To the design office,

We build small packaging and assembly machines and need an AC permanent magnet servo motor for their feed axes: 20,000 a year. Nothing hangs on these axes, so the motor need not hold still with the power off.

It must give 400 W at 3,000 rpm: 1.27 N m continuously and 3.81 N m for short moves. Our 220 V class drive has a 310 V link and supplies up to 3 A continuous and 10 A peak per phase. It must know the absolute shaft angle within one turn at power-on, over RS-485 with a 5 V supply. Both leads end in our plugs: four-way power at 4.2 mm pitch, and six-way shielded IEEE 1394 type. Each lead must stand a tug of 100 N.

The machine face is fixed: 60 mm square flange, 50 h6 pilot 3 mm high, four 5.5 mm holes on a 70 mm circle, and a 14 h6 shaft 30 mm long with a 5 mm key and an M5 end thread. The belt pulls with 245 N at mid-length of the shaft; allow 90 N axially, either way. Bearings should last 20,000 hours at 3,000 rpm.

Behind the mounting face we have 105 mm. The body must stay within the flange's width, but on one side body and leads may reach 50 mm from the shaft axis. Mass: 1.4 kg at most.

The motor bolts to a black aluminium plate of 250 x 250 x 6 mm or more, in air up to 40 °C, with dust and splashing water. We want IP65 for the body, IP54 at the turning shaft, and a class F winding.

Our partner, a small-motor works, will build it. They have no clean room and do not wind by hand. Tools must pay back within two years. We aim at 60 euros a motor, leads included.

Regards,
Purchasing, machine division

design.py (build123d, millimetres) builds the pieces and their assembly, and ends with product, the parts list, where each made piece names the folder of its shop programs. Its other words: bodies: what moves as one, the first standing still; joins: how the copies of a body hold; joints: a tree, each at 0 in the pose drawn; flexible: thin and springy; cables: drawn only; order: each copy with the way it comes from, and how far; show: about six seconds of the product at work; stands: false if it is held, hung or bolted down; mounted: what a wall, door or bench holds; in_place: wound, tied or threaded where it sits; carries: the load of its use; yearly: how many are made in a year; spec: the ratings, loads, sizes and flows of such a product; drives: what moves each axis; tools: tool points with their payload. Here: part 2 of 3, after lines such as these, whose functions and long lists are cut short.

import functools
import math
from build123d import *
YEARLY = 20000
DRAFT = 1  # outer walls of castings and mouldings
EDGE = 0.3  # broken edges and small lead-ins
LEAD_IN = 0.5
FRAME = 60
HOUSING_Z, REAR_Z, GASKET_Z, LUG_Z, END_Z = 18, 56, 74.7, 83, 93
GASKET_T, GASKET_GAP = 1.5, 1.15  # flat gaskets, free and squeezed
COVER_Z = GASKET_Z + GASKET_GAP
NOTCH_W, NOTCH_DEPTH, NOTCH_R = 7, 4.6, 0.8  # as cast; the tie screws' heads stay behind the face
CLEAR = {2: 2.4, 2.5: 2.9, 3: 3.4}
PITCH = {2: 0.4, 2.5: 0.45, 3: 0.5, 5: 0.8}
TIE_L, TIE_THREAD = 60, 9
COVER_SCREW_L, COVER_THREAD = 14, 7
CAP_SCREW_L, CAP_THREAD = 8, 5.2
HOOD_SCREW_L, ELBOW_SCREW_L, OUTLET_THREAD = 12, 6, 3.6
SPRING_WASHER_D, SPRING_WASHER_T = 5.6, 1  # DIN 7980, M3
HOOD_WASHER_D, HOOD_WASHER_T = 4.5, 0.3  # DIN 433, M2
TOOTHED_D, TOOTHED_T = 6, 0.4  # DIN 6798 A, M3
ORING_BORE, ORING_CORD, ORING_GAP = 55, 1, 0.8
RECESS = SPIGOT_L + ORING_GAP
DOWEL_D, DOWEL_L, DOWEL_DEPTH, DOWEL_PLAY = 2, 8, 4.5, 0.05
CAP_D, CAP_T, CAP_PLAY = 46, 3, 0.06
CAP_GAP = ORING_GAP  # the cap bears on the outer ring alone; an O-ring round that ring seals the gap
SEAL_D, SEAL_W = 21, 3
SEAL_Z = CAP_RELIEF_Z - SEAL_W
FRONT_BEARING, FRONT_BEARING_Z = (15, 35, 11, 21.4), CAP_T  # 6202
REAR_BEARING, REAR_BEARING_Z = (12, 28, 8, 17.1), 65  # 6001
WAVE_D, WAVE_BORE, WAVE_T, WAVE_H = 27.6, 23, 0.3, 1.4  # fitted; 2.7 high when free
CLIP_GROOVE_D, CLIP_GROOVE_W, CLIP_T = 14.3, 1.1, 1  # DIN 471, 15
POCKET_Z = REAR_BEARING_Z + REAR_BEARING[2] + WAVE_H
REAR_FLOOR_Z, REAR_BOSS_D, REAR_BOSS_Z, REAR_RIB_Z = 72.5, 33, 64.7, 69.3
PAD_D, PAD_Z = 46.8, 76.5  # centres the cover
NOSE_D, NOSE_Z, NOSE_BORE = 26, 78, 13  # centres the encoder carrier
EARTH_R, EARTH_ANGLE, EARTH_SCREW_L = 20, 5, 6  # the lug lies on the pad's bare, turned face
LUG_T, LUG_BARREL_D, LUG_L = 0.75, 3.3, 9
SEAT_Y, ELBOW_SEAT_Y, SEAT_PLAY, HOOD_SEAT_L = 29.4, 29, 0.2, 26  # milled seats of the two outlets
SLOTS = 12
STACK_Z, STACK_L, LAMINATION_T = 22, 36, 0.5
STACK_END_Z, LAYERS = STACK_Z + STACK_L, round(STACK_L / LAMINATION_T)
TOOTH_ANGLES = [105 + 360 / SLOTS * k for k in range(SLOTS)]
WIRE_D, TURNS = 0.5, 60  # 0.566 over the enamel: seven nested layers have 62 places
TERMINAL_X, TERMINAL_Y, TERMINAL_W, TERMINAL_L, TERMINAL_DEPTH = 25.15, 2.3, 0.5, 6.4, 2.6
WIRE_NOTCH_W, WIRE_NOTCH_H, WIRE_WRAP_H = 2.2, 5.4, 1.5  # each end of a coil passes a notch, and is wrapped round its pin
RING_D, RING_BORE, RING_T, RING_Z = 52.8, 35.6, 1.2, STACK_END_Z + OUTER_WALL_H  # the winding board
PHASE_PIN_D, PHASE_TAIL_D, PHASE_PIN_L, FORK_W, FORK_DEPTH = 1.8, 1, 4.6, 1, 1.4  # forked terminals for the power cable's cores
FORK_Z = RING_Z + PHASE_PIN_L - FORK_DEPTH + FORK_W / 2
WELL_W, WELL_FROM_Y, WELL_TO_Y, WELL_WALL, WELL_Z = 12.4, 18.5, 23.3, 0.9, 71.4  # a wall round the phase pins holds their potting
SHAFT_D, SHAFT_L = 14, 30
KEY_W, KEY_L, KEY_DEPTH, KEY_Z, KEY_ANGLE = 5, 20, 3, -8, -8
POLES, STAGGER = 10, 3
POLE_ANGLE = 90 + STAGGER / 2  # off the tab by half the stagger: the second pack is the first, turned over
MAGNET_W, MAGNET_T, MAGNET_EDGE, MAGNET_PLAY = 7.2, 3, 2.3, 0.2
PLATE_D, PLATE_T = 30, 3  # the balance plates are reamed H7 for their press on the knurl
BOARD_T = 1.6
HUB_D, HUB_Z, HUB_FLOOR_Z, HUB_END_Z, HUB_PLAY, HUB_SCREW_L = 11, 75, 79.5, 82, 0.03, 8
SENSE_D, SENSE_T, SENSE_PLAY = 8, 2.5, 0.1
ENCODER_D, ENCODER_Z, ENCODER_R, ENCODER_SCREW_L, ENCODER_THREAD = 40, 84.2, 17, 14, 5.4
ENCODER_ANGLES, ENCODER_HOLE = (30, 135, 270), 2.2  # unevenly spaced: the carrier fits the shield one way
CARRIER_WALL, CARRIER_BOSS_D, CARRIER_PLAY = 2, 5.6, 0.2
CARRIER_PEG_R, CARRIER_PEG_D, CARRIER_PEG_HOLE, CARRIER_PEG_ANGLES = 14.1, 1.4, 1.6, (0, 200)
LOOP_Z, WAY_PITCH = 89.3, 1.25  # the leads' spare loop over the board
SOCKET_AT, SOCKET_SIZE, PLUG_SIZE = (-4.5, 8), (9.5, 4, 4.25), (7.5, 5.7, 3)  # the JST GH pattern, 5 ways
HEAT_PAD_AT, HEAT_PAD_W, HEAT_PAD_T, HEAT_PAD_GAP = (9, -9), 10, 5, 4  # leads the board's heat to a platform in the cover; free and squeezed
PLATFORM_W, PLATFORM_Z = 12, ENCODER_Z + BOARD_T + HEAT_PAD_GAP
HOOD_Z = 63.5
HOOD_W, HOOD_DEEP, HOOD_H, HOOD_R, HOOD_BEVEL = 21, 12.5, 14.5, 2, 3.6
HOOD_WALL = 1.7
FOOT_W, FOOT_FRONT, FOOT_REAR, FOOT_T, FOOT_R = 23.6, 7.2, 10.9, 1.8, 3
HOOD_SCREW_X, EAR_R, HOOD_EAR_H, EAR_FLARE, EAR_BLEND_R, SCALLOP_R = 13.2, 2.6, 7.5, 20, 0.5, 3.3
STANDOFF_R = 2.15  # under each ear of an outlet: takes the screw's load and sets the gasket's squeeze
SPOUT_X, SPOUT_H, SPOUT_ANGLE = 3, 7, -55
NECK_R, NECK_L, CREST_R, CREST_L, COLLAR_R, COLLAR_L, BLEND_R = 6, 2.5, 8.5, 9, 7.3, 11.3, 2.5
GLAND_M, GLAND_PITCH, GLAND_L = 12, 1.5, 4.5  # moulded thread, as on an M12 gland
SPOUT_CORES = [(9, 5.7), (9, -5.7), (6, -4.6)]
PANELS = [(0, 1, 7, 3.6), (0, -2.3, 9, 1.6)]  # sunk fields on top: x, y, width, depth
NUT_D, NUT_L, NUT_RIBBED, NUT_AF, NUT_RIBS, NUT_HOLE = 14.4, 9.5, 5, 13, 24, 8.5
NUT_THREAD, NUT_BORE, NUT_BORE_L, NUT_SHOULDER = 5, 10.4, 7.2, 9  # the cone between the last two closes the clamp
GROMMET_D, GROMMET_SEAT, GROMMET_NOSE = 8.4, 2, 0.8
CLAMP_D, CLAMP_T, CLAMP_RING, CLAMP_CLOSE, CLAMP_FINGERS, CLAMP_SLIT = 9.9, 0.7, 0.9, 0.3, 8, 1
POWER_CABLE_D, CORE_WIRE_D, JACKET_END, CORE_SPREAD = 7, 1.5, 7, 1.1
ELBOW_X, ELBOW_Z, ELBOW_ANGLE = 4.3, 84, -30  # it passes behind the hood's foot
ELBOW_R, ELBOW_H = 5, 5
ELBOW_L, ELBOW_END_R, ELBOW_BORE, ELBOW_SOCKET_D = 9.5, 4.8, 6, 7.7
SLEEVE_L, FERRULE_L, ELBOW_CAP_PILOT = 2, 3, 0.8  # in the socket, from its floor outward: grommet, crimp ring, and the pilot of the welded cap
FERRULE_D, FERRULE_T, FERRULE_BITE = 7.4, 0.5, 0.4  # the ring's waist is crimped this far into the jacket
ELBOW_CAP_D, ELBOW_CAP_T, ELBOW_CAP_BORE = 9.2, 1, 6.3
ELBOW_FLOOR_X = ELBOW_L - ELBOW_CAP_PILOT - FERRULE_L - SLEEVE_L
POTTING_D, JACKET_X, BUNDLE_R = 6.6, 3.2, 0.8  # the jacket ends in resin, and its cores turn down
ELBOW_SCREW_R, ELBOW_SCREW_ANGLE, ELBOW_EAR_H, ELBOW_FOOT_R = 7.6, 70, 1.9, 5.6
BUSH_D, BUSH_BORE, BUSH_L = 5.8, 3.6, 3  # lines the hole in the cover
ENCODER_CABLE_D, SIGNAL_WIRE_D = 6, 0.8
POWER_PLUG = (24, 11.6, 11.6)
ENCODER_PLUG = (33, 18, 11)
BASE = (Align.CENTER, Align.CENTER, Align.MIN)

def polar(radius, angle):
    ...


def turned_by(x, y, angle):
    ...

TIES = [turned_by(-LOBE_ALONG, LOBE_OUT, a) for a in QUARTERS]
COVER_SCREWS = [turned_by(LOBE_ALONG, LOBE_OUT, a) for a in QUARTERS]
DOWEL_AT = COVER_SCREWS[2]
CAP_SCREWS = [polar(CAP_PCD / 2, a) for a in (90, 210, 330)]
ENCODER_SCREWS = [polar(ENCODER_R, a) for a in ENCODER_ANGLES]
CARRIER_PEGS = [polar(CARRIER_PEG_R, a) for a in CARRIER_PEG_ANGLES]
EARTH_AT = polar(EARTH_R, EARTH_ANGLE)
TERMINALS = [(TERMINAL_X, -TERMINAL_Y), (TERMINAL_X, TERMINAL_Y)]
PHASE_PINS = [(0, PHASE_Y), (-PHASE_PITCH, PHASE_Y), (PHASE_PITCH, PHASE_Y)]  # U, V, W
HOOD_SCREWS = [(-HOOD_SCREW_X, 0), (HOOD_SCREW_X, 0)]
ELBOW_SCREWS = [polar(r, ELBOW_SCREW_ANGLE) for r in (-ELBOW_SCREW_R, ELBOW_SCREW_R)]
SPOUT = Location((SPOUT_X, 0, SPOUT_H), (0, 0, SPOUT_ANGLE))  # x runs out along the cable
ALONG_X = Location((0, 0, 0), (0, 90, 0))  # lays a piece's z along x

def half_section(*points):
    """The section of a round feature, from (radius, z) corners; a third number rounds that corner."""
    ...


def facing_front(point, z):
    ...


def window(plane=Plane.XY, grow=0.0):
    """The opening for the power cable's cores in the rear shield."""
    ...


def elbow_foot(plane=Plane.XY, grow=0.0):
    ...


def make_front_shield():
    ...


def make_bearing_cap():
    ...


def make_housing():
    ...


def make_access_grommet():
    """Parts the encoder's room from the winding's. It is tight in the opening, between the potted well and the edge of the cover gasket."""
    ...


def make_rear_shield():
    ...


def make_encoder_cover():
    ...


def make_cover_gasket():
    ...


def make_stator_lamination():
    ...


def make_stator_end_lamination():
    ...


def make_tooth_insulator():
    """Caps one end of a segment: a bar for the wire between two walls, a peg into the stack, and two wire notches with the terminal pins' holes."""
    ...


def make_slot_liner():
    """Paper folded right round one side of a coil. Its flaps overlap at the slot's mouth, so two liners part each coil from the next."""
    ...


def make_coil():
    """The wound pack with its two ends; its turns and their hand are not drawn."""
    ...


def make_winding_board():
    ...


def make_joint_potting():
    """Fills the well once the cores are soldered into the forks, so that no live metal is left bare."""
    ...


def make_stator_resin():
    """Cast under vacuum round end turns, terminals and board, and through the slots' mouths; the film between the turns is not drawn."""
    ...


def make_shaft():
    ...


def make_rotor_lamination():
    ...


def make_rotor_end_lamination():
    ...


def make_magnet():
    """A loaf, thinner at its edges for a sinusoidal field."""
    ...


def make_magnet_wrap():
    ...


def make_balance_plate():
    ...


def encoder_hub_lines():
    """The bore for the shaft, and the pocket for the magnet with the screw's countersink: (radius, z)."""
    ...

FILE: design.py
def make_encoder_hub():
    socket, pocket = encoder_hub_lines()
    r, end = HUB_D / 2, HUB_END_Z - HUB_Z
    with BuildPart() as hub:
        revolve(half_section((r - EDGE, 0), (r, EDGE), (r, end - EDGE), (r - EDGE, end), *pocket, *socket[::-1]), Axis.Z)
    return hub.part


def make_encoder_carrier():
    height, bore = ENCODER_Z - PAD_Z, (NOSE_D + CARRIER_PLAY) / 2
    with BuildPart() as carrier:
        revolve(half_section((bore + EDGE, 0), (bore + CARRIER_WALL + 0.1, 0), (bore + CARRIER_WALL - 0.05, height), (bore - 0.13, height), (bore, EDGE)), Axis.Z)
        with Locations(*ENCODER_SCREWS):
            Cone(CARRIER_BOSS_D / 2, CARRIER_BOSS_D / 2 - 0.15, height, align=BASE)
            Cone(CLEAR[2] / 2 + 0.05, CLEAR[2] / 2 - 0.05, height, align=BASE, mode=Mode.SUBTRACT)
        with Locations(*[(*p, height) for p in CARRIER_PEGS]):  # unevenly spaced: the board fits one way
            Cone(CARRIER_PEG_D / 2, CARRIER_PEG_D / 2 - 0.15, BOARD_T, align=BASE)
    return carrier.part


def make_encoder_board():
    with BuildPart() as board:
        with BuildSketch():
            Circle(ENCODER_D / 2)
            with Locations(*ENCODER_SCREWS):
                Circle(ENCODER_HOLE / 2, mode=Mode.SUBTRACT)
            with Locations(*CARRIER_PEGS):
                Circle(CARRIER_PEG_HOLE / 2, mode=Mode.SUBTRACT)
        extrude(amount=BOARD_T)
    return board.part


# ---------------------------------------------------------------- cable outlets

def spout(line, height):
    """A spout along x through (x, radius) corners: round above its axis, with drafted sides below."""
    lean = height * math.tan(math.radians(DRAFT))
    with BuildPart() as part:
        with BuildSketch():
            Polygon((line[0][0], 0), *line, (line[-1][0], 0), align=None)
        revolve(axis=Axis.X, revolution_arc=180)
        for z, grow in ((-height, lean), (0, 0)):
            with BuildSketch(Plane.XY.offset(z)):
                Polygon(*[(x, -r - grow) for x, r in line], *[(x, r + grow) for x, r in line[::-1]], align=None)
        loft(ruled=True)
    return part.part


@functools.cache
def hood_room():
    """The inside of the power hood, open below."""
    with BuildPart() as room:
        with BuildSketch():
            RectangleRounded(HOOD_W - 2 * HOOD_WALL, HOOD_DEEP - 2 * HOOD_WALL, 1)
        extrude(amount=HOOD_H - HOOD_WALL, taper=DRAFT)
        with BuildSketch(Plane.XZ):
            with Locations(*[(side * (HOOD_W / 2 - HOOD_WALL), HOOD_H - HOOD_WALL) for side in (-1, 1)]):
                RegularPolygon(HOOD_BEVEL - 0.7, 4)
        extrude(amount=HOOD_DEEP, both=True, mode=Mode.SUBTRACT)
    return room.part


@functools.cache
def hood_bore():
    """The way of the cable through the spout, with the grommet's seat."""
    end, bore, seat = COLLAR_L + GLAND_L, POWER_CABLE_D / 2 + 0.1, GROMMET_D / 2
    with BuildPart() as way:
        add((SPOUT * ALONG_X) * revolve(half_section((0, 2), (bore, 2), (bore + 0.15, end - GROMMET_SEAT), (seat - 0.05, end - GROMMET_SEAT), (seat, end), (0, end)), Axis.Z, mode=Mode.PRIVATE))
    return way.part


@functools.cache
def hood_moulding():
    end, flank = COLLAR_L + GLAND_L, [turned_by(x, EAR_R, -EAR_FLARE) for x in (0, -2 * EAR_R)]
    with BuildPart() as hood:
        with BuildSketch():
            RectangleRounded(HOOD_W, HOOD_DEEP, HOOD_R)
        extrude(amount=HOOD_H, taper=DRAFT)
        with BuildSketch(Plane.XZ):
            with Locations(*[(side * HOOD_W / 2, HOOD_H) for side in (-1, 1)]):
                RegularPolygon(HOOD_BEVEL + 0.3, 4)
        extrude(amount=HOOD_DEEP, both=True, mode=Mode.SUBTRACT)
        fillet(hood.edges().filter_by(lambda e: e.bounding_box().min.Z > HOOD_H - HOOD_BEVEL - 0.5), 0.9)
        with BuildPart(mode=Mode.PRIVATE) as neck:
            add(spout([(NECK_L, NECK_R), (CREST_L, CREST_R), (COLLAR_L, COLLAR_R)], SPOUT_H))
            fillet(neck.edges().filter_by(lambda e: abs(e.center().X - CREST_L) < 0.01 and abs(e.center().Y) + abs(e.center().Z) > 1), BLEND_R)
        add(SPOUT * neck.part)
        fillet(hood.edges(Select.NEW).filter_by(lambda e: e.center().Z > 1), BLEND_R)
        with BuildSketch() as plan:  # the ears, which widen and blend into the sides
            Rectangle(HOOD_W, HOOD_DEEP - 2 * HOOD_R)
            with PolarLocations(HOOD_SCREW_X, 2):
                Circle(EAR_R)
                Polygon(*flank, *[(x, -y) for x, y in flank[::-1]], align=None)
            fillet(plan.vertices().filter_by(lambda v: abs(abs(v.X) - HOOD_W / 2) < 0.01 and abs(v.Y) < HOOD_DEEP / 2 - HOOD_R - 0.1), EAR_BLEND_R)
        extrude(amount=HOOD_EAR_H, taper=DRAFT)
        with BuildPart() as foot:
            with BuildSketch():
                with Locations((0, (FOOT_REAR - FOOT_FRONT) / 2)):
                    RectangleRounded(FOOT_W, FOOT_FRONT + FOOT_REAR, FOOT_R)
            extrude(amount=FOOT_T, taper=DRAFT)
            fillet(foot.edges().group_by(Axis.Z)[-1], 0.7)
        with Locations(SPOUT * ALONG_X):  # threaded spigot for the gland nut
            add(revolve(half_section((0, COLLAR_L), (GLAND_M / 2, COLLAR_L), (GLAND_M / 2, end - LEAD_IN), (GLAND_M / 2 - LEAD_IN, end), (0, end)), Axis.Z, mode=Mode.PRIVATE))
        with Locations(*[(*p, HOOD_EAR_H) for p in HOOD_SCREWS]):  # scallops round the screws' heads
            Cone(SCALLOP_R, SCALLOP_R + 0.2, HOOD_H - HOOD_EAR_H, align=BASE, mode=Mode.SUBTRACT)
        add(hood_room(), mode=Mode.SUBTRACT)
        add(hood_bore(), mode=Mode.SUBTRACT)
        with Locations(*[(*p, -GASKET_GAP) for p in HOOD_SCREWS]):
            Cone(STANDOFF_R - 0.03, STANDOFF_R, GASKET_GAP, align=BASE)
            Cone(CLEAR[2] / 2 + 0.05, CLEAR[2] / 2 - 0.05, GASKET_GAP + HOOD_EAR_H, align=BASE, mode=Mode.SUBTRACT)
        with Locations(*[SPOUT * Pos(*p, -SPOUT_H) for p in SPOUT_CORES]):  # the spout is cored from below
            Cone(1.2, 0.9, 5, align=BASE, mode=Mode.SUBTRACT)
        with BuildSketch(Plane.XY.offset(HOOD_H)):
            for x, y, width, depth in PANELS:
                with Locations((x, y)):
                    Rectangle(width, depth)
        extrude(amount=-EDGE, taper=10, mode=Mode.SUBTRACT)
    return hood.part


def make_power_hood():
    """Its x is the axis of the spout."""
    with BuildPart() as hood:
        add(SPOUT.inverse() * hood_moulding())
    return hood.part


def hood_gasket_outline():
    with BuildSketch() as outline:
        with Locations((0, (FOOT_REAR - FOOT_FRONT) / 2)):
            RectangleRounded(FOOT_W, FOOT_FRONT + FOOT_REAR, FOOT_R)
        add(window(grow=EDGE), mode=Mode.SUBTRACT)
        with Locations(*HOOD_SCREWS):
            Circle(STANDOFF_R + 0.2, mode=Mode.SUBTRACT)
    return outline.sketch


def make_hood_gasket():
    with BuildPart() as gasket:
        extrude(hood_gasket_outline(), amount=GASKET_T)
    return gasket.part


def make_gland_nut():
    r, thread, bore = NUT_D / 2, GLAND_M / 2, NUT_BORE / 2
    with BuildPart() as nut:
        with BuildSketch(Plane.XY.offset(NUT_RIBBED)):
            RegularPolygon(NUT_AF / 2, 6, major_radius=False, rotation=30)
        extrude(amount=NUT_L - NUT_RIBBED, taper=DRAFT)
        Cylinder(r, NUT_RIBBED + 0.8, align=BASE)
        revolve(half_section((0, 0), (r, 0), (r - 0.1, NUT_RIBBED), (r - 0.3, NUT_L - 0.8), (r - 1.1, NUT_L), (0, NUT_L)), Axis.Z, mode=Mode.INTERSECT)
        with BuildSketch():  # the flutes of the grip
            with PolarLocations(r + 0.2, NUT_RIBS, 180 / NUT_RIBS):
                Circle(0.5)
        extrude(amount=NUT_RIBBED + 1, taper=-DRAFT / 2, mode=Mode.SUBTRACT)
        revolve(half_section((0, 0), (thread + 0.1, 0), (thread, 0.1), (thread, NUT_THREAD), (bore + 0.04, NUT_THREAD), (bore, NUT_BORE_L),
                             (NUT_HOLE / 2, NUT_SHOULDER), (NUT_HOLE / 2 - 0.02, NUT_L), (0, NUT_L)), Axis.Z, mode=Mode.SUBTRACT)
    return nut.part


def clamp_bore():
    """The inside of the cable clamp, up to where its fingers meet the nut's cone: (radius, z)."""
    bore, tip = CLAMP_D / 2 - CLAMP_T, CLAMP_D - 2 * CLAMP_CLOSE
    length = NUT_BORE_L + (NUT_SHOULDER - NUT_BORE_L) * (NUT_BORE - tip) / (NUT_BORE - NUT_HOLE) - GLAND_L
    return [(bore + 0.02, 0), (bore, CLAMP_RING), (bore - CLAMP_CLOSE, length)]


def make_cable_clamp():
    """A ring of fingers on the spigot's end, drawn as the nut's cone has closed them on grommet and jacket."""
    inside = clamp_bore()
    with BuildPart() as clamp:
        revolve(half_section(*[(r + CLAMP_T, z) for r, z in inside], *inside[::-1]), Axis.Z)
        with BuildSketch(Plane.XY.offset(CLAMP_RING)):
            with PolarLocations(CLAMP_D / 2 - CLAMP_T, CLAMP_FINGERS):
                Rectangle(3, CLAMP_SLIT)
        extrude(amount=inside[-1][1], taper=-DRAFT, mode=Mode.SUBTRACT)
    return clamp.part


def make_power_grommet():
    """A sleeve that the cable spreads into the spigot's seat, and that the clamp's fingers squeeze onto the jacket."""
    bore, r, end = POWER_CABLE_D / 2 - 0.15, GROMMET_D / 2, NUT_L + GROMMET_NOSE - GLAND_L + GROMMET_SEAT
    with BuildPart() as grommet:
        revolve(half_section((bore, 0), (r, 0), (r, end - EDGE), (r - EDGE, end), (bore, end)), Axis.Z)
    return grommet.part


@functools.cache
def elbow_bore():
    """The way of the cable through the elbow's spout."""
    bore, socket = POTTING_D / 2, ELBOW_SOCKET_D / 2
    with BuildPart() as way:
        add((Pos(0, 0, ELBOW_H) * ALONG_X) * revolve(half_section((0, 0), (bore - 0.1, 0), (bore, ELBOW_FLOOR_X), (socket - 0.1, ELBOW_FLOOR_X), (socket, ELBOW_L), (0, ELBOW_L)), Axis.Z, mode=Mode.PRIVATE))
    return way.part


@functools.cache
def elbow_room():
    """The upright part of the cable's way."""
    r, top = BUSH_BORE / 2, ELBOW_H + POTTING_D / 2
    with BuildPart() as room:
        revolve(half_section((0, -BUSH_L), (r + 0.1, -BUSH_L), (r - 0.05, top, 1), (0, top)), Axis.Z)
    return room.part


def make_encoder_elbow():
    lean = ELBOW_H * math.tan(math.radians(DRAFT))
    with BuildPart() as elbow:
        with BuildSketch(Plane.XZ):
            with BuildLine():
                Polyline((0, ELBOW_H + ELBOW_R), (0, 0), (ELBOW_R + lean, 0), (ELBOW_R, ELBOW_H))
                RadiusArc((ELBOW_R, ELBOW_H), (0, ELBOW_H + ELBOW_R), -ELBOW_R)
            make_face()
        revolve(axis=Axis.Z)
        with Locations((0, 0, ELBOW_H)):
            add(spout([(0, ELBOW_R - 0.15), (ELBOW_L, ELBOW_END_R)], ELBOW_H))
        extrude(elbow_foot(), amount=ELBOW_EAR_H, taper=DRAFT)
        revolve(half_section((0, 0), (BUSH_D / 2, 0), (BUSH_D / 2 - 0.05, EDGE - BUSH_L), (BUSH_D / 2 - 0.2, -BUSH_L), (0, -BUSH_L)), Axis.Z)
        add(elbow_room(), mode=Mode.SUBTRACT)
        add(elbow_bore(), mode=Mode.SUBTRACT)
        with Locations(*[(*p, -GASKET_GAP) for p in ELBOW_SCREWS]):
            Cone(STANDOFF_R - 0.03, STANDOFF_R, GASKET_GAP, align=BASE)
            Cone(CLEAR[2] / 2 + 0.03, CLEAR[2] / 2 - 0.03, GASKET_GAP + ELBOW_EAR_H, align=BASE, mode=Mode.SUBTRACT)
    return elbow.part


def elbow_gasket_outline():
    with BuildSketch() as outline:
        Circle(ELBOW_FOOT_R)
        Circle(ELBOW_BORE / 2, mode=Mode.SUBTRACT)
        with Locations(*ELBOW_SCREWS):
            Circle(STANDOFF_R + 0.2, mode=Mode.SUBTRACT)
    return outline.sketch


def make_elbow_gasket():
    with BuildPart() as gasket:
        extrude(elbow_gasket_outline(), amount=GASKET_T)
    return gasket.part


def make_encoder_grommet():
    """A sleeve that is tight in the elbow and on the cable, shut in between the socket's floor and the crimp ring."""
    bore, r = ENCODER_CABLE_D / 2 - 0.15, ELBOW_SOCKET_D / 2
    with BuildPart() as grommet:
        revolve(half_section((bore, 0), (r - EDGE, 0), (r, LEAD_IN), (r, SLEEVE_L), (bore, SLEEVE_L)), Axis.Z)
    return grommet.part


def make_elbow_cap():
    """Shuts the elbow's socket and takes the cable's pull from the crimp ring; its mouth is flared. Drawn as welded, without the shear joint's 0.2 of overlap."""
    bore, pilot, r = ELBOW_CAP_BORE / 2, ELBOW_SOCKET_D / 2, ELBOW_CAP_D / 2
    with BuildPart() as cap:
        revolve(half_section((bore + 0.02, -ELBOW_CAP_PILOT), (pilot - 0.1, -ELBOW_CAP_PILOT), (pilot, 0.2 - ELBOW_CAP_PILOT), (pilot, 0), (r, 0),
                             (r - 0.05, ELBOW_CAP_T, 0.5), (bore + 0.05, ELBOW_CAP_T, 0.6), (bore, 0)), Axis.Z)
    return cap.part


# ---------------------------------------------------------------- bought parts

def shank(d, length):
    return half_section((0, 0), (d / 2, 0), (d / 2, 0.12 * d - length), (0.38 * d, -length), (0, -length))


def make_cap_screw(length):
    """ISO 4762, M3, with a knurled head."""
    with BuildPart() as screw:
        revolve(half_section((0, 0), (2.75, 0), (2.75, 2.7), (2.5, 3), (0, 3)), Axis.Z)
        with BuildSketch(Plane.XY.offset(0.5)):
            with PolarLocations(2.75, 30):
                RegularPolygon(0.12, 4)
        extrude(amount=2.5, mode=Mode.SUBTRACT)
        revolve(shank(3, length), Axis.Z)
        with BuildSketch(Plane.XY.offset(3)):
            RegularPolygon(1.25, 6, major_radius=False)
        extrude(amount=-1.65, mode=Mode.SUBTRACT)
    return screw.part


def make_pan_screw(d, length):
    """With a cross recess: M2 and M3 to ISO 7045, M2.5 to JIS B 1111."""
    head, high = {2: (4, 1.6), 2.5: (4.5, 1.7), 3: (5.6, 2.4)}[d]
    with BuildPart() as screw:
        Cylinder(head / 2, high, align=BASE)
        fillet(screw.edges().sort_by(Axis.Z)[-1], 0.55 * high)
        revolve(shank(d, length), Axis.Z)
        for plane in (Plane.XZ, Plane.YZ):
            with BuildSketch(plane):
                Polygon((-0.28 * head, high), (-0.07 * head, 0.4 * high), (0.07 * head, 0.4 * high), (0.28 * head, high), align=None)
            extrude(amount=0.11 * d, both=True, mode=Mode.SUBTRACT)
    return screw.part


def make_hub_screw():
    """ISO 10642, M3."""
    with BuildPart() as screw:
        revolve(half_section((0, 0), (3.36, 0), (1.5, -1.86), (0, -1.86)), Axis.Z)
        revolve(shank(3, HUB_SCREW_L), Axis.Z)
        with BuildSketch():
            RegularPolygon(1, 6, major_radius=False)
        extrude(amount=-1.3, mode=Mode.SUBTRACT)
    return screw.part


def make_spring_washer():
    with BuildPart() as washer:
        Cylinder(SPRING_WASHER_D / 2, SPRING_WASHER_T, align=BASE)
        Hole(1.55)
        with Locations(Location((SPRING_WASHER_D / 2, 0, SPRING_WASHER_T / 2), (30, 0, 0))):
            Box(SPRING_WASHER_D / 2, 0.22, 4, mode=Mode.SUBTRACT)
    return washer.part


def make_hood_washer():
    with BuildPart() as washer:
        Cylinder(HOOD_WASHER_D / 2, HOOD_WASHER_T, align=BASE)
        Hole(1.1)
    return washer.part


def make_toothed_washer():
    """Drawn pressed flat."""
    with BuildPart() as washer:
        Cylinder(TOOTHED_D / 2, TOOTHED_T, align=BASE)
        Hole(1.6)
        with PolarLocations(TOOTHED_D / 2, 9):
            Box(1.4, 0.3, 2, mode=Mode.SUBTRACT)
    return washer.part


def make_dowel():
    with BuildPart() as dowel:
        Cylinder(DOWEL_D / 2, DOWEL_L, align=BASE)
        chamfer(dowel.edges().filter_by(GeomType.CIRCLE), 0.2)
    return dowel.part


def raceway(bearing):
    """Radius of the balls' circle, and of a ball."""
    return (bearing[0] + bearing[1]) / 4, 0.15 * (bearing[1] - bearing[0])


def make_inner_ring(bearing):
    bore, _, width, ring = bearing
    circle, ball = raceway(bearing)
    with BuildPart() as inner:
        Cylinder(ring / 2, width, align=BASE)
        Hole(bore / 2)
        chamfer(inner.edges().filter_by(GeomType.CIRCLE).group_by(SortBy.RADIUS)[0], EDGE)
        with Locations((0, 0, width / 2)):
            Torus(circle, ball + 0.02, mode=Mode.SUBTRACT)
    return inner.part


def make_outer_ring(bearing):
    """With the row of balls, drawn as one ring, and the two seals, which lie a little below its faces."""
    bore, outside, width, ring = bearing
    circle, ball = raceway(bearing)
    r, lip, land = outside / 2, ring / 2 + 0.02, (outside - ring + bore) / 2
    with BuildPart() as outer:
        revolve(half_section((lip, EDGE), (land, EDGE), (land, 0), (r - EDGE, 0), (r, EDGE), (r, width - EDGE), (r - EDGE, width), (land, width), (land, width - EDGE), (lip, width - EDGE)), Axis.Z)
        with Locations((0, 0, width / 2)):
            Torus(circle, ball)
    return outer.part


def make_shaft_seal():
    r, outer = FRONT_BEARING[0] / 2, SEAL_D / 2
    with BuildPart() as seal:
        revolve(half_section((outer - EDGE, 0), (outer, EDGE), (outer, SEAL_W), (outer - 1, SEAL_W), (outer - 1, 1), (r + 1.2, 1), (r + 0.6, 2.5), (r, 2.3), (r, 1.8), (r + 0.4, 0)), Axis.Z)
    return seal.part


def make_o_ring(bore):
    with BuildPart() as ring:
        Torus((bore + ORING_CORD) / 2, ORING_CORD / 2)
    return ring.part


def make_wave_washer():
    wave = (WAVE_H - WAVE_T) / 2
    rims = [Edge.make_spline([(*polar(d / 2, a), wave + wave * math.cos(math.radians(3 * a))) for a in range(0, 360, 10)], periodic=True) for d in (WAVE_BORE, WAVE_D)]
    with BuildPart() as washer:
        extrude(Face.make_surface_from_curves(*rims), amount=WAVE_T, dir=(0, 0, 1))
    return washer.part


def make_circlip():
    inner, band, lug, wide, gap, hole = CLIP_GROOVE_D / 2, 2.2, 3.6, 3.4, 3.3, 1.7
    across = (gap + wide) / 2
    down = math.sqrt((inner + lug - hole) ** 2 - across**2)
    with BuildPart() as clip:
        with BuildSketch() as flat:
            with Locations((0, 0.2 * band)):
                Circle(inner + 0.8 * band)
            with Locations((-across, -0.6 * inner), (across, -0.6 * inner)):
                Rectangle(wide, inner + lug, align=(Align.CENTER, Align.MAX))
            Circle(inner + lug, mode=Mode.INTERSECT)
            Circle(inner, mode=Mode.SUBTRACT)
            Rectangle(gap, inner + 2 * lug, align=(Align.CENTER, Align.MAX), mode=Mode.SUBTRACT)
            fillet(flat.vertices(), EDGE)
            with Locations((-across, -down), (across, -down)):
                Circle(hole / 2, mode=Mode.SUBTRACT)
        extrude(amount=CLIP_T)
    return clip.part


def make_key():
    """One end round and one square; z = 0 is the round end, y = 0 the underside."""
    with BuildPart() as key:
        with BuildSketch(Plane.ZX):
            with Locations((-KEY_W / 2, 0)):
                Circle(KEY_W / 2)
                Rectangle(KEY_L - KEY_W / 2, KEY_W, align=(Align.MAX, Align.CENTER))
        extrude(amount=KEY_W)
        chamfer(key.edges().group_by(Axis.Y)[0] + key.edges().group_by(Axis.Y)[-1], 0.25)
    return key.part

def make_encoder_magnet():
    with BuildPart() as magnet:
        Cylinder(SENSE_D / 2, SENSE_T, align=BASE)
        chamfer(magnet.edges().filter_by(GeomType.CIRCLE), 0.2)
    return magnet.part


def make_potting():
    with BuildPart() as resin:
        add(elbow_room())
        add(elbow_bore())
        split(bisect_by=Plane.YZ.offset(ELBOW_FLOOR_X), keep=Keep.BOTTOM)
        with Locations(Pos(JACKET_X, 0, ELBOW_H) * ALONG_X):
            Cylinder(ENCODER_CABLE_D / 2, ELBOW_L, align=BASE, mode=Mode.SUBTRACT)
        with BuildLine(Plane.XZ):
            RadiusArc((JACKET_X, ELBOW_H), (0, ELBOW_H - JACKET_X), -JACKET_X)
            Line((0, ELBOW_H - JACKET_X), (0, -BUSH_L))
        with BuildSketch(Plane.XY.offset(-BUSH_L)):
            Circle(BUNDLE_R + SIGNAL_WIRE_D / 2 + 0.05)
        sweep(mode=Mode.SUBTRACT)
    return resin.part


def make_crimp_ring():
    """Drawn as crimped: its waist bites into the encoder cable's jacket, and its ends keep their size."""
    rim, waist = FERRULE_D / 2 - FERRULE_T, ENCODER_CABLE_D / 2 - FERRULE_BITE
    inside = [(r, share * FERRULE_L) for r, share in ((rim, 0), (rim, 0.15), (waist, 0.4), (waist, 0.6), (rim, 0.85), (rim, 1))]
    with BuildPart() as ring:
        revolve(half_section(*[(r + FERRULE_T, z) for r, z in inside], *inside[::-1]), Axis.Z)
    return ring.part


def make_heat_pad():
    with BuildPart() as pad:
        Box(HEAT_PAD_W, HEAT_PAD_W, HEAT_PAD_T)
    return pad.part


def make_earth_lug():
    with BuildPart() as lug:
        with BuildSketch():
            Circle(2.85)
            Rectangle(4.8, 2.8, align=(Align.MIN, Align.CENTER))
            Circle(1.6, mode=Mode.SUBTRACT)
        extrude(amount=LUG_T)
        with BuildSketch(Plane.YZ.offset(4.2)):
            with Locations((0, LUG_BARREL_D / 2)):
                Circle(LUG_BARREL_D / 2)
                Circle(LUG_BARREL_D / 2 - LUG_T, mode=Mode.SUBTRACT)
        extrude(amount=LUG_L - 4.2)
    return lug.part


def make_terminal_pin():
    """Pointed at both ends."""
    with BuildPart() as pin:
        Box(TERMINAL_W, TERMINAL_W, TERMINAL_L, align=BASE)
        chamfer(pin.edges().filter_by(Plane.XY), 0.2)
    return pin.part


def make_phase_pin():
    """A forked solder terminal. Its body stands on the board, and its tail ends flush with the underside."""
    r, tail = PHASE_PIN_D / 2, PHASE_TAIL_D / 2
    with BuildPart() as pin:
        revolve(half_section((0, 0), (tail, 0), (tail, RING_T), (r, RING_T), (r, PHASE_PIN_L), (0, PHASE_PIN_L)), Axis.Z)
        with Locations((0, 0, PHASE_PIN_L - FORK_DEPTH)):
            Box(FORK_W, 2 * PHASE_PIN_D, FORK_DEPTH, align=BASE, mode=Mode.SUBTRACT)
    return pin.part


def make_encoder_socket():
    """Side entry from +y, with a keyway in its floor."""
    width, deep, high = SOCKET_SIZE
    with BuildPart() as socket:
        Box(width, deep, high, align=BASE)
        with Locations((0, deep / 2, high / 2)):
            Box(PLUG_SIZE[0] - 0.04, 6, PLUG_SIZE[2], mode=Mode.SUBTRACT)
            with Locations((2.5, 0, -PLUG_SIZE[2] / 2)):
                Box(0.8, 6, 0.6, mode=Mode.SUBTRACT)
    return socket.part


def make_board_plug():
    width, deep, high = PLUG_SIZE
    with BuildPart() as plug:
        Box(width, deep, high, align=(Align.CENTER, Align.MIN, Align.CENTER))
        with Locations((2.5, 0, -high / 2)):
            Box(0.7, 3, 0.5, align=(Align.CENTER, Align.MIN, Align.CENTER))
        with Locations(Plane.XZ.offset(-deep)):
            with GridLocations(WAY_PITCH, 0, 5, 1):
                Box(0.9, 0.9, 3, mode=Mode.SUBTRACT)
    return plug.part


def make_power_plug():
    """Four keyed ways and a catch; the cable enters at x = 0."""
    length, width, high = POWER_PLUG
    with BuildPart() as plug:
        Box(length, width, high, align=(Align.MIN, Align.CENTER, Align.MIN))
        fillet(plug.edges().filter_by(Axis.X), 0.8)
        with BuildSketch(Plane.YZ.offset(length)):
            with Locations((0, high / 2)):
                with GridLocations(4.2, 4.2, 2, 2):
                    Rectangle(3.7, 3.7)
        extrude(amount=-10, mode=Mode.SUBTRACT)
        with BuildSketch(Plane.XZ):
            Polygon((length - 6, high), (length - 3, high), (length - 6, high + 1.3), align=None)
        extrude(amount=1.7, both=True)
        with Locations(Pos(0, 0, high / 2) * ALONG_X):
            Cylinder(POWER_CABLE_D / 2 + 0.1, 6, align=BASE, mode=Mode.SUBTRACT)
    return plug.part


def make_encoder_plug():
    """A grip with a six-way metal shell; the cable enters at x = 0."""
    length, width, high = ENCODER_PLUG
    with BuildPart() as plug:
        Box(length - 8, width, high, align=(Align.MIN, Align.CENTER, Align.MIN))
        chamfer(plug.edges().group_by(Axis.X)[0].filter_by(Axis.Z), 4)
        fillet(plug.edges().group_by(Axis.Z)[-1], 1)
        with BuildSketch(Plane.YZ.offset(length - 8)) as shell:
            with Locations((0, high / 2)):
                Rectangle(11, 5.4)
            chamfer(shell.vertices().group_by(Axis.X)[0], 1.6)
            with Locations((0.6, high / 2)):
                Rectangle(7, 2.6, mode=Mode.SUBTRACT)
        extrude(amount=8)
        with Locations(Pos(0, 0, high / 2) * ALONG_X):
            Cylinder(ENCODER_CABLE_D / 2 + 0.1, 6, align=BASE, mode=Mode.SUBTRACT)
    return plug.part


# ---------------------------------------------------------------- places

AXIS_H = FRAME / 2
MOTOR = Plane((0, 0, AXIS_H), x_dir=(-1, 0, 0), z_dir=(0, 1, 0)).location
ROTOR = MOTOR * Rot(0, 0, KEY_ANGLE)
HOOD = Pos(0, HOOD_Z, AXIS_H + SEAT_Y + GASKET_GAP)
ELBOW = Location((ELBOW_X, ELBOW_Z, AXIS_H + ELBOW_SEAT_Y + GASKET_GAP), (0, 0, ELBOW_ANGLE))
UNDER = Pos(0, 0, -(GASKET_GAP + GASKET_T) / 2)  # a gasket, drawn free, in its gap
TEETH = [MOTOR * Rot(0, 0, a) for a in TOOTH_ANGLES]
MIDDLE_Z = STACK_Z + STACK_L / 2
TURNED_OVER = Rot(180, 0, 0)
PACKS = [ROTOR * Pos(0, 0, STACK_Z), ROTOR * Location((0, 0, STACK_END_Z), (0, 180, 0))]
PACK_LAYERS = LAYERS // 2
MAGNET_PLACES = [pack * Location((0, 0, MAGNET_PLAY / 2), (0, 0, POLE_ANGLE + 360 / POLES * k)) for pack in PACKS for k in range(POLES)]
LUG = MOTOR * Location((*EARTH_AT, PAD_Z + TOOTHED_T), (0, 0, 90))
SOCKET = MOTOR * Pos(*SOCKET_AT, ENCODER_Z + BOARD_T)
BOARD_PLUG = SOCKET * Pos(0, SOCKET_SIZE[1] / 2 - 3, SOCKET_SIZE[2] / 2)
POWER_END = Location((42, 182, 0), (0, 0, 135))
ENCODER_END = Location((76, 163, 0), (0, 0, 135))

if __name__ == "__main__":
    stator_lamination, rotor_lamination, insulator, liner = make_stator_lamination(), make_rotor_lamination(), make_tooth_insulator(), make_slot_liner()
    coil, magnet, plate, o_ring, dowel, spring_washer = make_coil(), make_magnet(), make_balance_plate(), make_o_ring(ORING_BORE), make_dowel(), make_spring_washer()
    stator_end, rotor_end, terminal_pin, phase_pin, hood_washer = make_stator_end_lamination(), make_rotor_end_lamination(), make_terminal_pin(), make_phase_pin(), make_hood_washer()
    tie_screw, cover_screw, cap_screw = make_cap_screw(TIE_L), make_cap_screw(COVER_SCREW_L), make_pan_screw(2.5, CAP_SCREW_L)
    encoder_screw, hood_screw, elbow_screw = (make_pan_screw(2, length) for length in (ENCODER_SCREW_L, HOOD_SCREW_L, ELBOW_SCREW_L))
    assembly = Compound(children=[
        MOTOR * make_front_shield(),  # Front shield-1
        MOTOR * make_bearing_cap(),  # Bearing cap-1
        MOTOR * Pos(0, 0, CAP_T + CAP_GAP / 2) * make_o_ring(FRONT_BEARING[1]),  # Cap O-ring-1
        MOTOR * Pos(0, 0, HOUSING_Z) * make_housing(),  # Stator housing-1
        MOTOR * Pos(0, 0, REAR_Z) * make_rear_shield(),  # Rear shield-1
        MOTOR * Pos(0, 0, COVER_Z) * make_encoder_cover(),  # Encoder cover-1
        MOTOR * Pos(0, 0, COVER_Z) * UNDER * make_cover_gasket(),  # Cover gasket-1
        *[MOTOR * Pos(0, 0, z) * o_ring for z in (HOUSING_Z - RECESS + ORING_GAP / 2, REAR_Z + RECESS - ORING_GAP / 2)],  # O-ring
        *[MOTOR * Pos(*DOWEL_AT, z) * dowel for z in (HOUSING_Z + DOWEL_DEPTH - DOWEL_L, REAR_Z - DOWEL_DEPTH)],  # Dowel
        *[MOTOR * facing_front(p, NOTCH_DEPTH) * spring_washer for p in TIES],  # Spring washer
        *[MOTOR * facing_front(p, NOTCH_DEPTH - SPRING_WASHER_T) * tie_screw for p in TIES],  # Tie screw
        *[MOTOR * facing_front(p, 0) * cap_screw for p in CAP_SCREWS],  # Cap screw
        *[MOTOR * Pos(*p, LUG_Z) * cover_screw for p in COVER_SCREWS],  # Cover screw
        *[tooth * Pos(0, 0, STACK_Z + k * LAMINATION_T) * stator_lamination for tooth in TEETH for k in range(LAYERS - 1)],  # Stator lamination
        *[tooth * Pos(0, 0, STACK_END_Z - LAMINATION_T) * stator_end for tooth in TEETH],  # Stator end lamination
        *[tooth * end * insulator for tooth in TEETH for end in (Pos(0, 0, STACK_Z) * TURNED_OVER, Pos(0, 0, STACK_END_Z))],  # Tooth insulator
        *[tooth * Pos(*p, STACK_END_Z + WIRE_NOTCH_H - TERMINAL_DEPTH) * terminal_pin for tooth in TEETH for p in TERMINALS],  # Terminal pin
        *[tooth * Pos(0, 0, MIDDLE_Z) * side * liner for tooth in TEETH for side in (Location(), TURNED_OVER)],  # Slot liner
        *[tooth * Pos(0, 0, MIDDLE_Z) * coil for tooth in TEETH[0::2]],  # Right-hand coil
        *[tooth * Pos(0, 0, MIDDLE_Z) * coil for tooth in TEETH[1::2]],  # Left-hand coil
        MOTOR * Pos(0, 0, RING_Z) * make_winding_board(),  # Winding board-1
        *[MOTOR * Pos(*p, RING_Z) * phase_pin for p in PHASE_PINS],  # Phase pin
        MOTOR * make_stator_resin(),  # Stator resin-1
        MOTOR * make_joint_potting(),  # Joint potting-1
        MOTOR * Pos(0, 0, REAR_FLOOR_Z) * make_access_grommet(),  # Access grommet-1
        LUG * Pos(0, 0, -TOOTHED_T) * make_toothed_washer(),  # Toothed washer-1
        LUG * make_earth_lug(),  # Earth lug-1
        LUG * Pos(0, 0, LUG_T) * make_pan_screw(3, EARTH_SCREW_L),  # Earth screw-1
        ROTOR * make_shaft(),  # Shaft-1
        ROTOR * Pos(0, SHAFT_D / 2 - KEY_DEPTH, KEY_Z) * make_key(),  # Key-1
        *[pack * Pos(0, 0, k * LAMINATION_T) * rotor_lamination for pack in PACKS for k in range(PACK_LAYERS - 1)],  # Rotor lamination
        *[pack * Pos(0, 0, STACK_L / 2 - LAMINATION_T) * rotor_end for pack in PACKS],  # Rotor end lamination
        *[place * magnet for place in MAGNET_PLACES],  # Magnet
        ROTOR * Pos(0, 0, STACK_Z) * make_magnet_wrap(),  # Magnet wrap-1
        *[ROTOR * Pos(0, 0, z) * plate for z in (STACK_Z - PLATE_T, STACK_END_Z)],  # Balance plate
        ROTOR * Pos(0, 0, FRONT_BEARING_Z) * make_inner_ring(FRONT_BEARING),  # Front bearing inner ring-1
        MOTOR * Pos(0, 0, FRONT_BEARING_Z) * make_outer_ring(FRONT_BEARING),  # Front bearing outer ring-1
        ROTOR * Pos(0, 0, REAR_BEARING_Z) * make_inner_ring(REAR_BEARING),  # Rear bearing inner ring-1
        MOTOR * Pos(0, 0, REAR_BEARING_Z) * make_outer_ring(REAR_BEARING),  # Rear bearing outer ring-1
        ROTOR * Pos(0, 0, FRONT_BEARING_Z - CLIP_T) * make_circlip(),  # Circlip-1
        MOTOR * Pos(0, 0, POCKET_Z - WAVE_H) * make_wave_washer(),  # Wave washer-1
        MOTOR * Pos(0, 0, SEAL_Z) * make_shaft_seal(),  # Shaft seal-1
        ROTOR * Pos(0, 0, HUB_Z) * make_encoder_hub(),  # Encoder hub-1
        ROTOR * Pos(0, 0, HUB_FLOOR_Z - 0.1) * make_hub_screw(),  # Hub screw-1
        ROTOR * Pos(0, 0, HUB_FLOOR_Z) * make_encoder_magnet(),  # Encoder magnet-1
        MOTOR * Pos(0, 0, PAD_Z) * make_encoder_carrier(),  # Encoder carrier-1
        MOTOR * Pos(0, 0, ENCODER_Z) * make_encoder_board(),  # Encoder board-1
        *[MOTOR * Pos(*p, ENCODER_Z + BOARD_T) * encoder_screw for p in ENCODER_SCREWS],  # Encoder screw
        SOCKET * make_encoder_socket(),  # Encoder socket-1
        BOARD_PLUG * make_board_plug(),  # Board plug-1
        MOTOR * Pos(*HEAT_PAD_AT, PLATFORM_Z - HEAT_PAD_GAP / 2) * make_heat_pad(),  # Heat pad-1
        HOOD * UNDER * make_hood_gasket(),  # Hood gasket-1
        HOOD * SPOUT * make_power_hood(),  # Power hood-1
        *[HOOD * Pos(*p, HOOD_EAR_H) * hood_washer for p in HOOD_SCREWS],  # Hood washer
        *[HOOD * Pos(*p, HOOD_EAR_H + HOOD_WASHER_T) * hood_screw for p in HOOD_SCREWS],  # Hood screw
        HOOD * SPOUT * Pos(COLLAR_L + GLAND_L - GROMMET_SEAT, 0, 0) * ALONG_X * make_power_grommet(),  # Power grommet-1
        HOOD * SPOUT * Pos(COLLAR_L + GLAND_L, 0, 0) * ALONG_X * make_cable_clamp(),  # Cable clamp-1
        HOOD * SPOUT * Pos(COLLAR_L, 0, 0) * ALONG_X * Rot(0, 0, 15) * make_gland_nut(),  # Gland nut-1
        ELBOW * UNDER * make_elbow_gasket(),  # Elbow gasket-1
        ELBOW * make_encoder_elbow(),  # Encoder elbow-1
        *[ELBOW * Pos(*p, ELBOW_EAR_H) * elbow_screw for p in ELBOW_SCREWS],  # Elbow screw
        ELBOW * Pos(ELBOW_FLOOR_X, 0, ELBOW_H) * ALONG_X * make_encoder_grommet(),  # Encoder grommet-1
        ELBOW * Pos(ELBOW_FLOOR_X + SLEEVE_L, 0, ELBOW_H) * ALONG_X * make_crimp_ring(),  # Crimp ring-1
        ELBOW * Pos(ELBOW_L, 0, ELBOW_H) * ALONG_X * make_elbow_cap(),  # Elbow cap-1
        ELBOW * make_potting(),  # Potting-1
        POWER_END * make_power_plug(),  # Power plug-1
        ENCODER_END * make_encoder_plug(),  # Encoder plug-1
    ])


# ---------------------------------------------------------------- product

def copies(name, count, first=1):
    return [f"{name}-{k}" for k in range(first, first + count)]


def via(place, point, way):
    """A point of a cable and its direction there, both in the coordinates of a place."""
    start = (place * Pos(*point)).position
    ahead = (place * Pos(Vector(point) + Vector(way).normalized())).position
    return ["frame", [round(v, 2) for v in start], [round(v, 3) for v in ahead - start]]


def made(name, material, finish, **more):
    return {name: {"folder": name.lower().replace(" ", "_"), "material": material, "finish": finish, **more}}


def segment(s):
    return [*copies("Stator lamination", LAYERS - 1, s * (LAYERS - 1) + 1), f"Stator end lamination-{s + 1}"]


def rotor_pack(p):
    return [*copies("Rotor lamination", PACK_LAYERS - 1, p * (PACK_LAYERS - 1) + 1), f"Rotor end lamination-{p + 1}"]


def stacked(sheets, way):
    """What the die does, a sheet a stroke: the pack leaves it whole."""
    return [{"put": sheets[:1]}, *[{"put": [sheet], "from": way, "travel": 2} for sheet in sheets[1:]]]


def segment_steps(s):
    """The liners go in open, and their flaps are folded over the wound coil."""
    across = via(TEETH[s], (0, 0, 0), (0, 1, 0))[2]
    caps, liners = copies("Tooth insulator", 2, 2 * s + 1), copies("Slot liner", 2, 2 * s + 1)
    return [*stacked(segment(s), REAR),
            {"put": caps[:1], "from": FRONT, "travel": 5}, {"put": caps[1:], "from": REAR, "travel": 5},
            {"put": copies("Terminal pin", 2, 2 * s + 1), "from": REAR, "travel": 6},
            {"put": liners[:1], "from": across, "travel": 8}, {"put": liners[1:], "from": [-v for v in across], "travel": 8},
            {"put": [COILS[s]], "in_place": "wound"}]


def onto_joint(s):
    """Square to the joint between a segment and the one before it: nothing slides along a coil."""
    return via(TEETH[s] * Rot(0, 0, -180 / SLOTS), (0, 0, 0), (0, 1, 0))[2]


def half_ring(first):
    return [{"put": [f"@segment {first + 1}"]}, *[{"put": [f"@segment {s + 1}"], "from": onto_joint(s), "travel": 30} for s in range(first + 1, first + SLOTS // 2)]]


def power_core(colour, side, level, *rest):
    """A core of the power cable, from its place in the end of the jacket."""
    return {"d": CORE_WIRE_D, "finish": colour, "through": [via(HOOD * SPOUT, (JACKET_END, side * CORE_SPREAD, level * CORE_SPREAD), (-1, 0, 0)), *rest]}


def into_fork(pin):
    """Down the window and the well's notch, to a phase pin."""
    x, y = PHASE_PINS[pin]
    return [via(HOOD, (-0.85 * x, 3.2, 0.6), (-0.06 * x, 0.5, -1)), *[via(MOTOR, (x, out, FORK_Z), (0, -1, 0)) for out in (WELL_TO_Y + WELL_WALL, y + PHASE_PIN_D / 2)]]


def signal_lead(k, colour):
    """A core from the end of the jacket to its way in the board's plug, with a spare loop of 80 mm to plug it in while the cover is off."""
    spread, (y, z) = WAY_PITCH * (k - 2), polar(BUNDLE_R, 72 * (-1, -2, 0, 2, 1)[k] - ELBOW_ANGLE)
    loop = [((3, 18), 90), ((10, 10), 0), ((-4, -1.5), 270), ((-15, 12), 180), ((-9.8, 18), 90)]  # a point, and the way outward from it
    return {"d": SIGNAL_WIRE_D, "finish": colour, "through": [
        via(ELBOW, (JACKET_X, y, ELBOW_H + z), (-1, 0, 0)), via(ELBOW, (-z, y, ELBOW_H - JACKET_X), (0, 0, -1)), via(ELBOW, (-z, y, -BUSH_L), (0, 0, -1)),
        via(MOTOR, (0.7 * spread - 3.6, 22.8, 86.7), (0.25, -0.55, 0.8)),
        *[via(MOTOR * Pos(*p, LOOP_Z) * Rot(0, 0, out), (spread, 0, 0), (0, -1, 0)) for p, out in loop],
        via(BOARD_PLUG, (spread, PLUG_SIZE[1], 0), (0, -1, 0))]}


FRONT, REAR, UP = [0, -1, 0], [0, 1, 0], [0, 0, 1]
ROOM = Location()
OUT_OF_HOOD, OUT_OF_ELBOW = via(HOOD * SPOUT, (0, 0, 0), (1, 0, 0))[2], via(ELBOW, (0, 0, 0), (1, 0, 0))[2]
MAGNETS, TERMINAL_PINS, EARTH_GREEN = copies("Magnet", 2 * POLES), copies("Terminal pin", 2 * SLOTS), "#7fb000 plastic"
COILS = [f"{hand}-hand coil-{k + 1}" for k in range(SLOTS // 2) for hand in ("Right", "Left")]
FRONT_RINGS, REAR_RINGS = ([f"{end} bearing {ring} ring-1" for ring in ("inner", "outer")] for end in ("Front", "Rear"))

product = {
    "name": "AC permanent magnet servo motor, 60 mm frame, 400 W",
    "yearly": YEARLY,
    "pieces": {
        **made("Front shield", "aluminium A380", "aluminium"),  # bare on its machined face only, and painted black elsewhere
        **made("Bearing cap", "aluminium 6061-T6", "aluminium"),
        **made("Stator housing", "aluminium 6063-T6", "#1c1c1c paint"),
        **made("Rear shield", "aluminium A380", "#1c1c1c paint"),
        **made("Access grommet", "silicone", "black rubber"),
        **made("Encoder cover", "aluminium A380", "#1c1c1c paint"),
        **made("Cover gasket", "silicone", "black rubber"),
        **made("Stator lamination", "electrical steel M400-50A", "steel"),
        **made("Stator end lamination", "electrical steel M400-50A", "steel"),
        **made("Tooth insulator", "PBT-GF30 V0", "#e8e0c8 plastic"),
        **made("Winding board", "FR4", "green"),
        **made("Shaft", "steel C45", "bright steel"),
        **made("Rotor lamination", "electrical steel M400-50A", "steel"),
        **made("Rotor end lamination", "electrical steel M400-50A", "steel"),
        **made("Balance plate", "brass C260", "brass"),
        **made("Encoder hub", "brass C360", "brass"),
        **made("Encoder carrier", "PBT-GF30", "black plastic"),
        **made("Encoder board", "FR4", "green"),
        **made("Power hood", "PA6-GF30 V0", "black plastic", threads=[{"male": True, "d": GLAND_M, "pitch": GLAND_PITCH, "from": [COLLAR_L, 0, 0], "to": [COLLAR_L + GLAND_L, 0, 0]}]),
        **made("Hood gasket", "silicone", "black rubber"),
        **made("Gland nut", "PA6", "black plastic", threads=[{"male": False, "d": GLAND_M, "pitch": GLAND_PITCH, "from": [0, 0, 0], "to": [0, 0, NUT_THREAD]}]),
        **made("Cable clamp", "PA6", "black plastic"),
        **made("Power grommet", "rubber FKM", "black rubber"),
        **made("Encoder elbow", "PA6-GF30", "black plastic"),
        **made("Elbow cap", "PA6-GF30", "black plastic"),
        **made("Elbow gasket", "silicone", "black rubber"),
        **made("Encoder grommet", "rubber FKM", "black rubber"),
        # wire from the spool, wound on the tooth; neighbours are of opposite hands, so that each linked pair adds up
        **{f"{hand}-hand coil": {"bought": f"enamelled copper winding wire {WIRE_D} mm, grade 2, class F, {TURNS} turns {way}", "material": "copper", "finish": "copper", "grams": 11}
           for hand, way in (("Right", "clockwise"), ("Left", "anticlockwise"))},
        "Slot liner": {"bought": "aramid slot insulation paper 0.15 mm, class H, creased", "material": "aramid paper", "finish": "#efe6c8 plastic", "grams": 0.13},
        "Terminal pin": {"bought": "square coil terminal pin 0.5 x 0.5 x 6.4, tinned", "material": "brass", "finish": "tin", "grams": 0.014},
        "Phase pin": {"bought": "forked solder terminal for boards, 1.8 x 4.6, tail 1 mm, tinned, 10 A", "material": "brass", "finish": "tin", "grams": 0.06},
        "Stator resin": {"bought": "heat-conducting epoxy casting resin, class F, 155 C", "material": "epoxy resin", "finish": "#30343a plastic", "grams": 16},
        "Joint potting": {"bought": "two-part epoxy potting resin, thixotropic, class F, 155 C", "material": "epoxy resin", "finish": "#30343a plastic", "grams": 0.3},
        "Magnet": {"bought": "sintered NdFeB arc magnet N45SH, 17.8 x 7.2 x 3", "material": "NdFeB", "finish": "nickel", "grams": 2.7},  # magnetised on the rotor, north and south by turns
        "Magnet wrap": {"bought": "resin-impregnated glass banding tape 0.2 mm", "material": "glass fibre tape", "finish": "#d8c890 plastic", "grams": 1.3},
        "Encoder magnet": {"bought": "diametrically magnetised disc magnet N35SH, 8 x 2.5, 150 C", "material": "NdFeB", "finish": "nickel", "grams": 0.94},
        # both bearings with C3 play, FKM seals and a grease for 150 C
        "Front bearing inner ring": {"bought": "BEARING 6202"},
        "Front bearing outer ring": {"bought": "BEARING 6202"},
        "Rear bearing inner ring": {"bought": "BEARING 6001"},
        "Rear bearing outer ring": {"bought": "BEARING 6001"},
        "Wave washer": {"bought": "wave spring washer for bearing 6001, 27.6 x 23 x 0.3, 40 N", "material": "spring steel", "finish": "bright steel", "grams": 0.43, "flexible": True},
        "Circlip": {"bought": "shaft circlip DIN 471 15 x 1, groove 14.3 x 1.1", "material": "spring steel", "finish": "blackened spring steel", "grams": 0.72},
        "Shaft seal": {"bought": "rotary shaft seal 15 x 21 x 3, type G, fkm, 200 C", "material": "rubber FKM", "finish": "black rubber", "grams": 1.3},  # its lip, and the room behind it, take the bearings' grease
        "O-ring": {"bought": "ORING 55x1", "material": "rubber FKM"},
        "Cap O-ring": {"bought": "ORING 35x1", "material": "rubber FKM"},
        "Key": {"bought": "parallel key GB/T 1096 C 5 x 5 x 20, steel C45", "material": "steel C45", "finish": "bright steel", "grams": 3.8},
        "Dowel": {"bought": "ISO2338 2x8"},
        "Tie screw": {"bought": f"ISO4762 M3x{TIE_L}", "finish": "blackened steel"},
        "Spring washer": {"bought": "spring lock washer M3, DIN 7980, square section, 3.1 x 5.6 x 1", "material": "zinc steel", "finish": "zinc steel", "grams": 0.1},
        "Toothed washer": {"bought": "serrated lock washer M3, DIN 6798 A, 3.2 x 6 x 0.4", "material": "zinc steel", "finish": "zinc steel", "grams": 0.06},
        "Hood washer": {"bought": "small plain washer M2, DIN 433, 2.2 x 4.5 x 0.3", "material": "stainless steel", "finish": "stainless steel", "grams": 0.03},
        "Cover screw": {"bought": f"ISO4762 M3x{COVER_SCREW_L}", "finish": "blackened steel"},
        "Cap screw": {"bought": f"pan head screw JIS B 1111 M2.5 x {CAP_SCREW_L}, cross recess", "material": "steel", "finish": "nickel", "grams": 0.45,
                      "threads": [{"male": True, "d": 2.5, "pitch": PITCH[2.5], "from": [0, 0, 0], "to": [0, 0, -CAP_SCREW_L]}]},
        "Earth screw": {"bought": f"ISO7045 M3x{EARTH_SCREW_L}"},
        "Hub screw": {"bought": f"ISO10642 M3x{HUB_SCREW_L}", "finish": "stainless steel"},
        "Encoder screw": {"bought": f"ISO7045 M2x{ENCODER_SCREW_L}", "finish": "stainless steel"},
        "Hood screw": {"bought": f"ISO7045 M2x{HOOD_SCREW_L}", "finish": "stainless steel"},
        "Elbow screw": {"bought": f"ISO7045 M2x{ELBOW_SCREW_L}", "finish": "stainless steel"},
        "Earth lug": {"bought": "crimp ring terminal M3, bare, 0.5-1.5 mm2", "material": "copper, tinned", "finish": "tin", "grams": 0.42},
        "Potting": {"bought": "two-part polyurethane potting resin, 130 C", "material": "resin", "finish": "black plastic", "grams": 0.2},
        "Encoder socket": {"bought": "board socket, GH pattern, side entry, 5 ways, 50 V 1 A, 125 C", "material": "nylon", "finish": "#efe8d8 plastic", "grams": 0.2},
        "Board plug": {"bought": "crimp plug, GH pattern, 5 ways, 50 V 1 A, 125 C", "material": "nylon", "finish": "white plastic", "grams": 0.1},
        "Crimp ring": {"bought": "crimp ferrule for 6 mm cable, 7.4 x 6.4 x 3, tinned", "material": "copper, tinned", "finish": "tin", "grams": 0.28},
        "Heat pad": {"bought": "silicone thermal gap pad 10 x 10 x 5, 3 W/mK, 200 C, self-adhesive on one side", "material": "silicone", "finish": "#8fa3b8 rubber", "grams": 1.5},
        "Power plug": {"bought": "keyed power plug, 4 ways at 4.2 mm, 600 V 9 A", "material": "nylon", "finish": "#f2f0e6 plastic", "grams": 3},
        "Encoder plug": {"bought": "encoder plug IEEE 1394 type, 6 ways, shielded, 30 V 1 A", "material": "nylon", "finish": "grey plastic", "grams": 9},
    },
    "bodies": {
        "frame": ["Stator housing-1"],
        "rotor": ["Shaft-1", "Key-1", *rotor_pack(0), *rotor_pack(1), *MAGNETS, "Magnet wrap-1", *copies("Balance plate", 2), FRONT_RINGS[0], REAR_RINGS[0], "Circlip-1", "Encoder hub-1", "Hub screw-1", "Encoder magnet-1"],
    },
    "joins": [
        # the die presses each sheet's dimples into its neighbour
        *[[a, b, "press"] for pack in (*map(segment, range(SLOTS)), *map(rotor_pack, (0, 1))) for a, b in zip(pack, pack[1:])],
        # the ring is clamped on a mandrel, and its twelve seams are laser-welded 0.3 deep in their grooves, 1.7 from the liners; listed at one sheet
        *[[segment(s)[LAYERS // 2], segment((s + 1) % SLOTS)[LAYERS // 2], "weld"] for s in range(SLOTS)],
        # the stator is shrunk into the hot housing with retaining compound; listed by the compound, at one sheet of each segment
        *[[segment(s)[LAYERS // 2], "Stator housing-1", "glue"] for s in range(SLOTS)],
        # the resin bonds insulators, liners, coils and board to the core
        *[[f"Tooth insulator-{2 * s + 1 + end}", segment(s)[-end], "glue"] for s in range(SLOTS) for end in (0, 1)],
        *[[f"Slot liner-{2 * s + 1 + side}", COILS[s], "glue"] for s in range(SLOTS) for side in (0, 1)],
        *[["Stator resin-1", piece, "glue"] for piece in (*COILS, "Winding board-1")],
        *[[COILS[s], f"Tooth insulator-{2 * s + 2}", "tie"] for s in range(SLOTS)],
        *[[pin, f"Tooth insulator-{k // 2 * 2 + 2}", "press"] for k, pin in enumerate(TERMINAL_PINS)],
        *[[pin, piece, "solder"] for k, pin in enumerate(TERMINAL_PINS) for piece in (COILS[k // 2], "Winding board-1")],
        *[[pin, "Winding board-1", "solder"] for pin in copies("Phase pin", 3)],
        *[[piece, "Shaft-1", "press"] for piece in (*rotor_pack(0), *rotor_pack(1), *copies("Balance plate", 2), FRONT_RINGS[0], REAR_RINGS[0], "Key-1")],
        # each magnet is glued along its whole flat; listed at one sheet
        *[[piece, rotor_pack(k // POLES)[PACK_LAYERS // 3], "glue"] for k, piece in enumerate(MAGNETS)],
        *[["Magnet wrap-1", piece, "glue"] for piece in MAGNETS],
        ["Circlip-1", "Shaft-1", "snap"],
        ["Encoder magnet-1", "Encoder hub-1", "glue"],
        ["Shaft seal-1", "Bearing cap-1", "press"],
        *[[piece, "Stator housing-1", "press"] for piece in copies("Dowel", 2)],
        ["Encoder socket-1", "Encoder board-1", "solder"],
        ["Board plug-1", "Encoder socket-1", "press"],
        ["Heat pad-1", "Encoder cover-1", "glue"],
        ["Encoder grommet-1", "Encoder elbow-1", "press"],
        ["Elbow cap-1", "Encoder elbow-1", "weld"],  # ultrasonic, with a horn that is slotted for the cable
        ["Potting-1", "Encoder elbow-1", "glue"],
        ["Joint potting-1", "Stator resin-1", "glue"],
        ["Access grommet-1", "Rear shield-1", "press"],
    ],
    "joints": [{"name": "shaft", "type": "hinge", "on": "frame", "moves": "rotor", "at": [0, 0, AXIS_H], "axis": FRONT}],
    # With the magnets at 110 C, 0.5 N m/A: rated torque and drag at 2.7 A, peak at 8.8 A as the iron saturates; 3000 rpm; no brake.
    # 2.15 ohm a phase when cold; at the rating on a black plate of 250 x 250 x 6, the frame rises 70 K and the winding 85 K, of class F's 105.
    "drives": [{"joint": "shaft", "by": [COILS[0], "Magnet-1"], "rated": 1.27, "peak": 3.81, "speed": 18000, "brake": False}],
    "tools": [{"on": "Shaft-1", "at": [0, -SHAFT_L / 2, AXIS_H], "payload_kg": 25}],  # not a weight that it lifts, but the rated radial load of 245 N
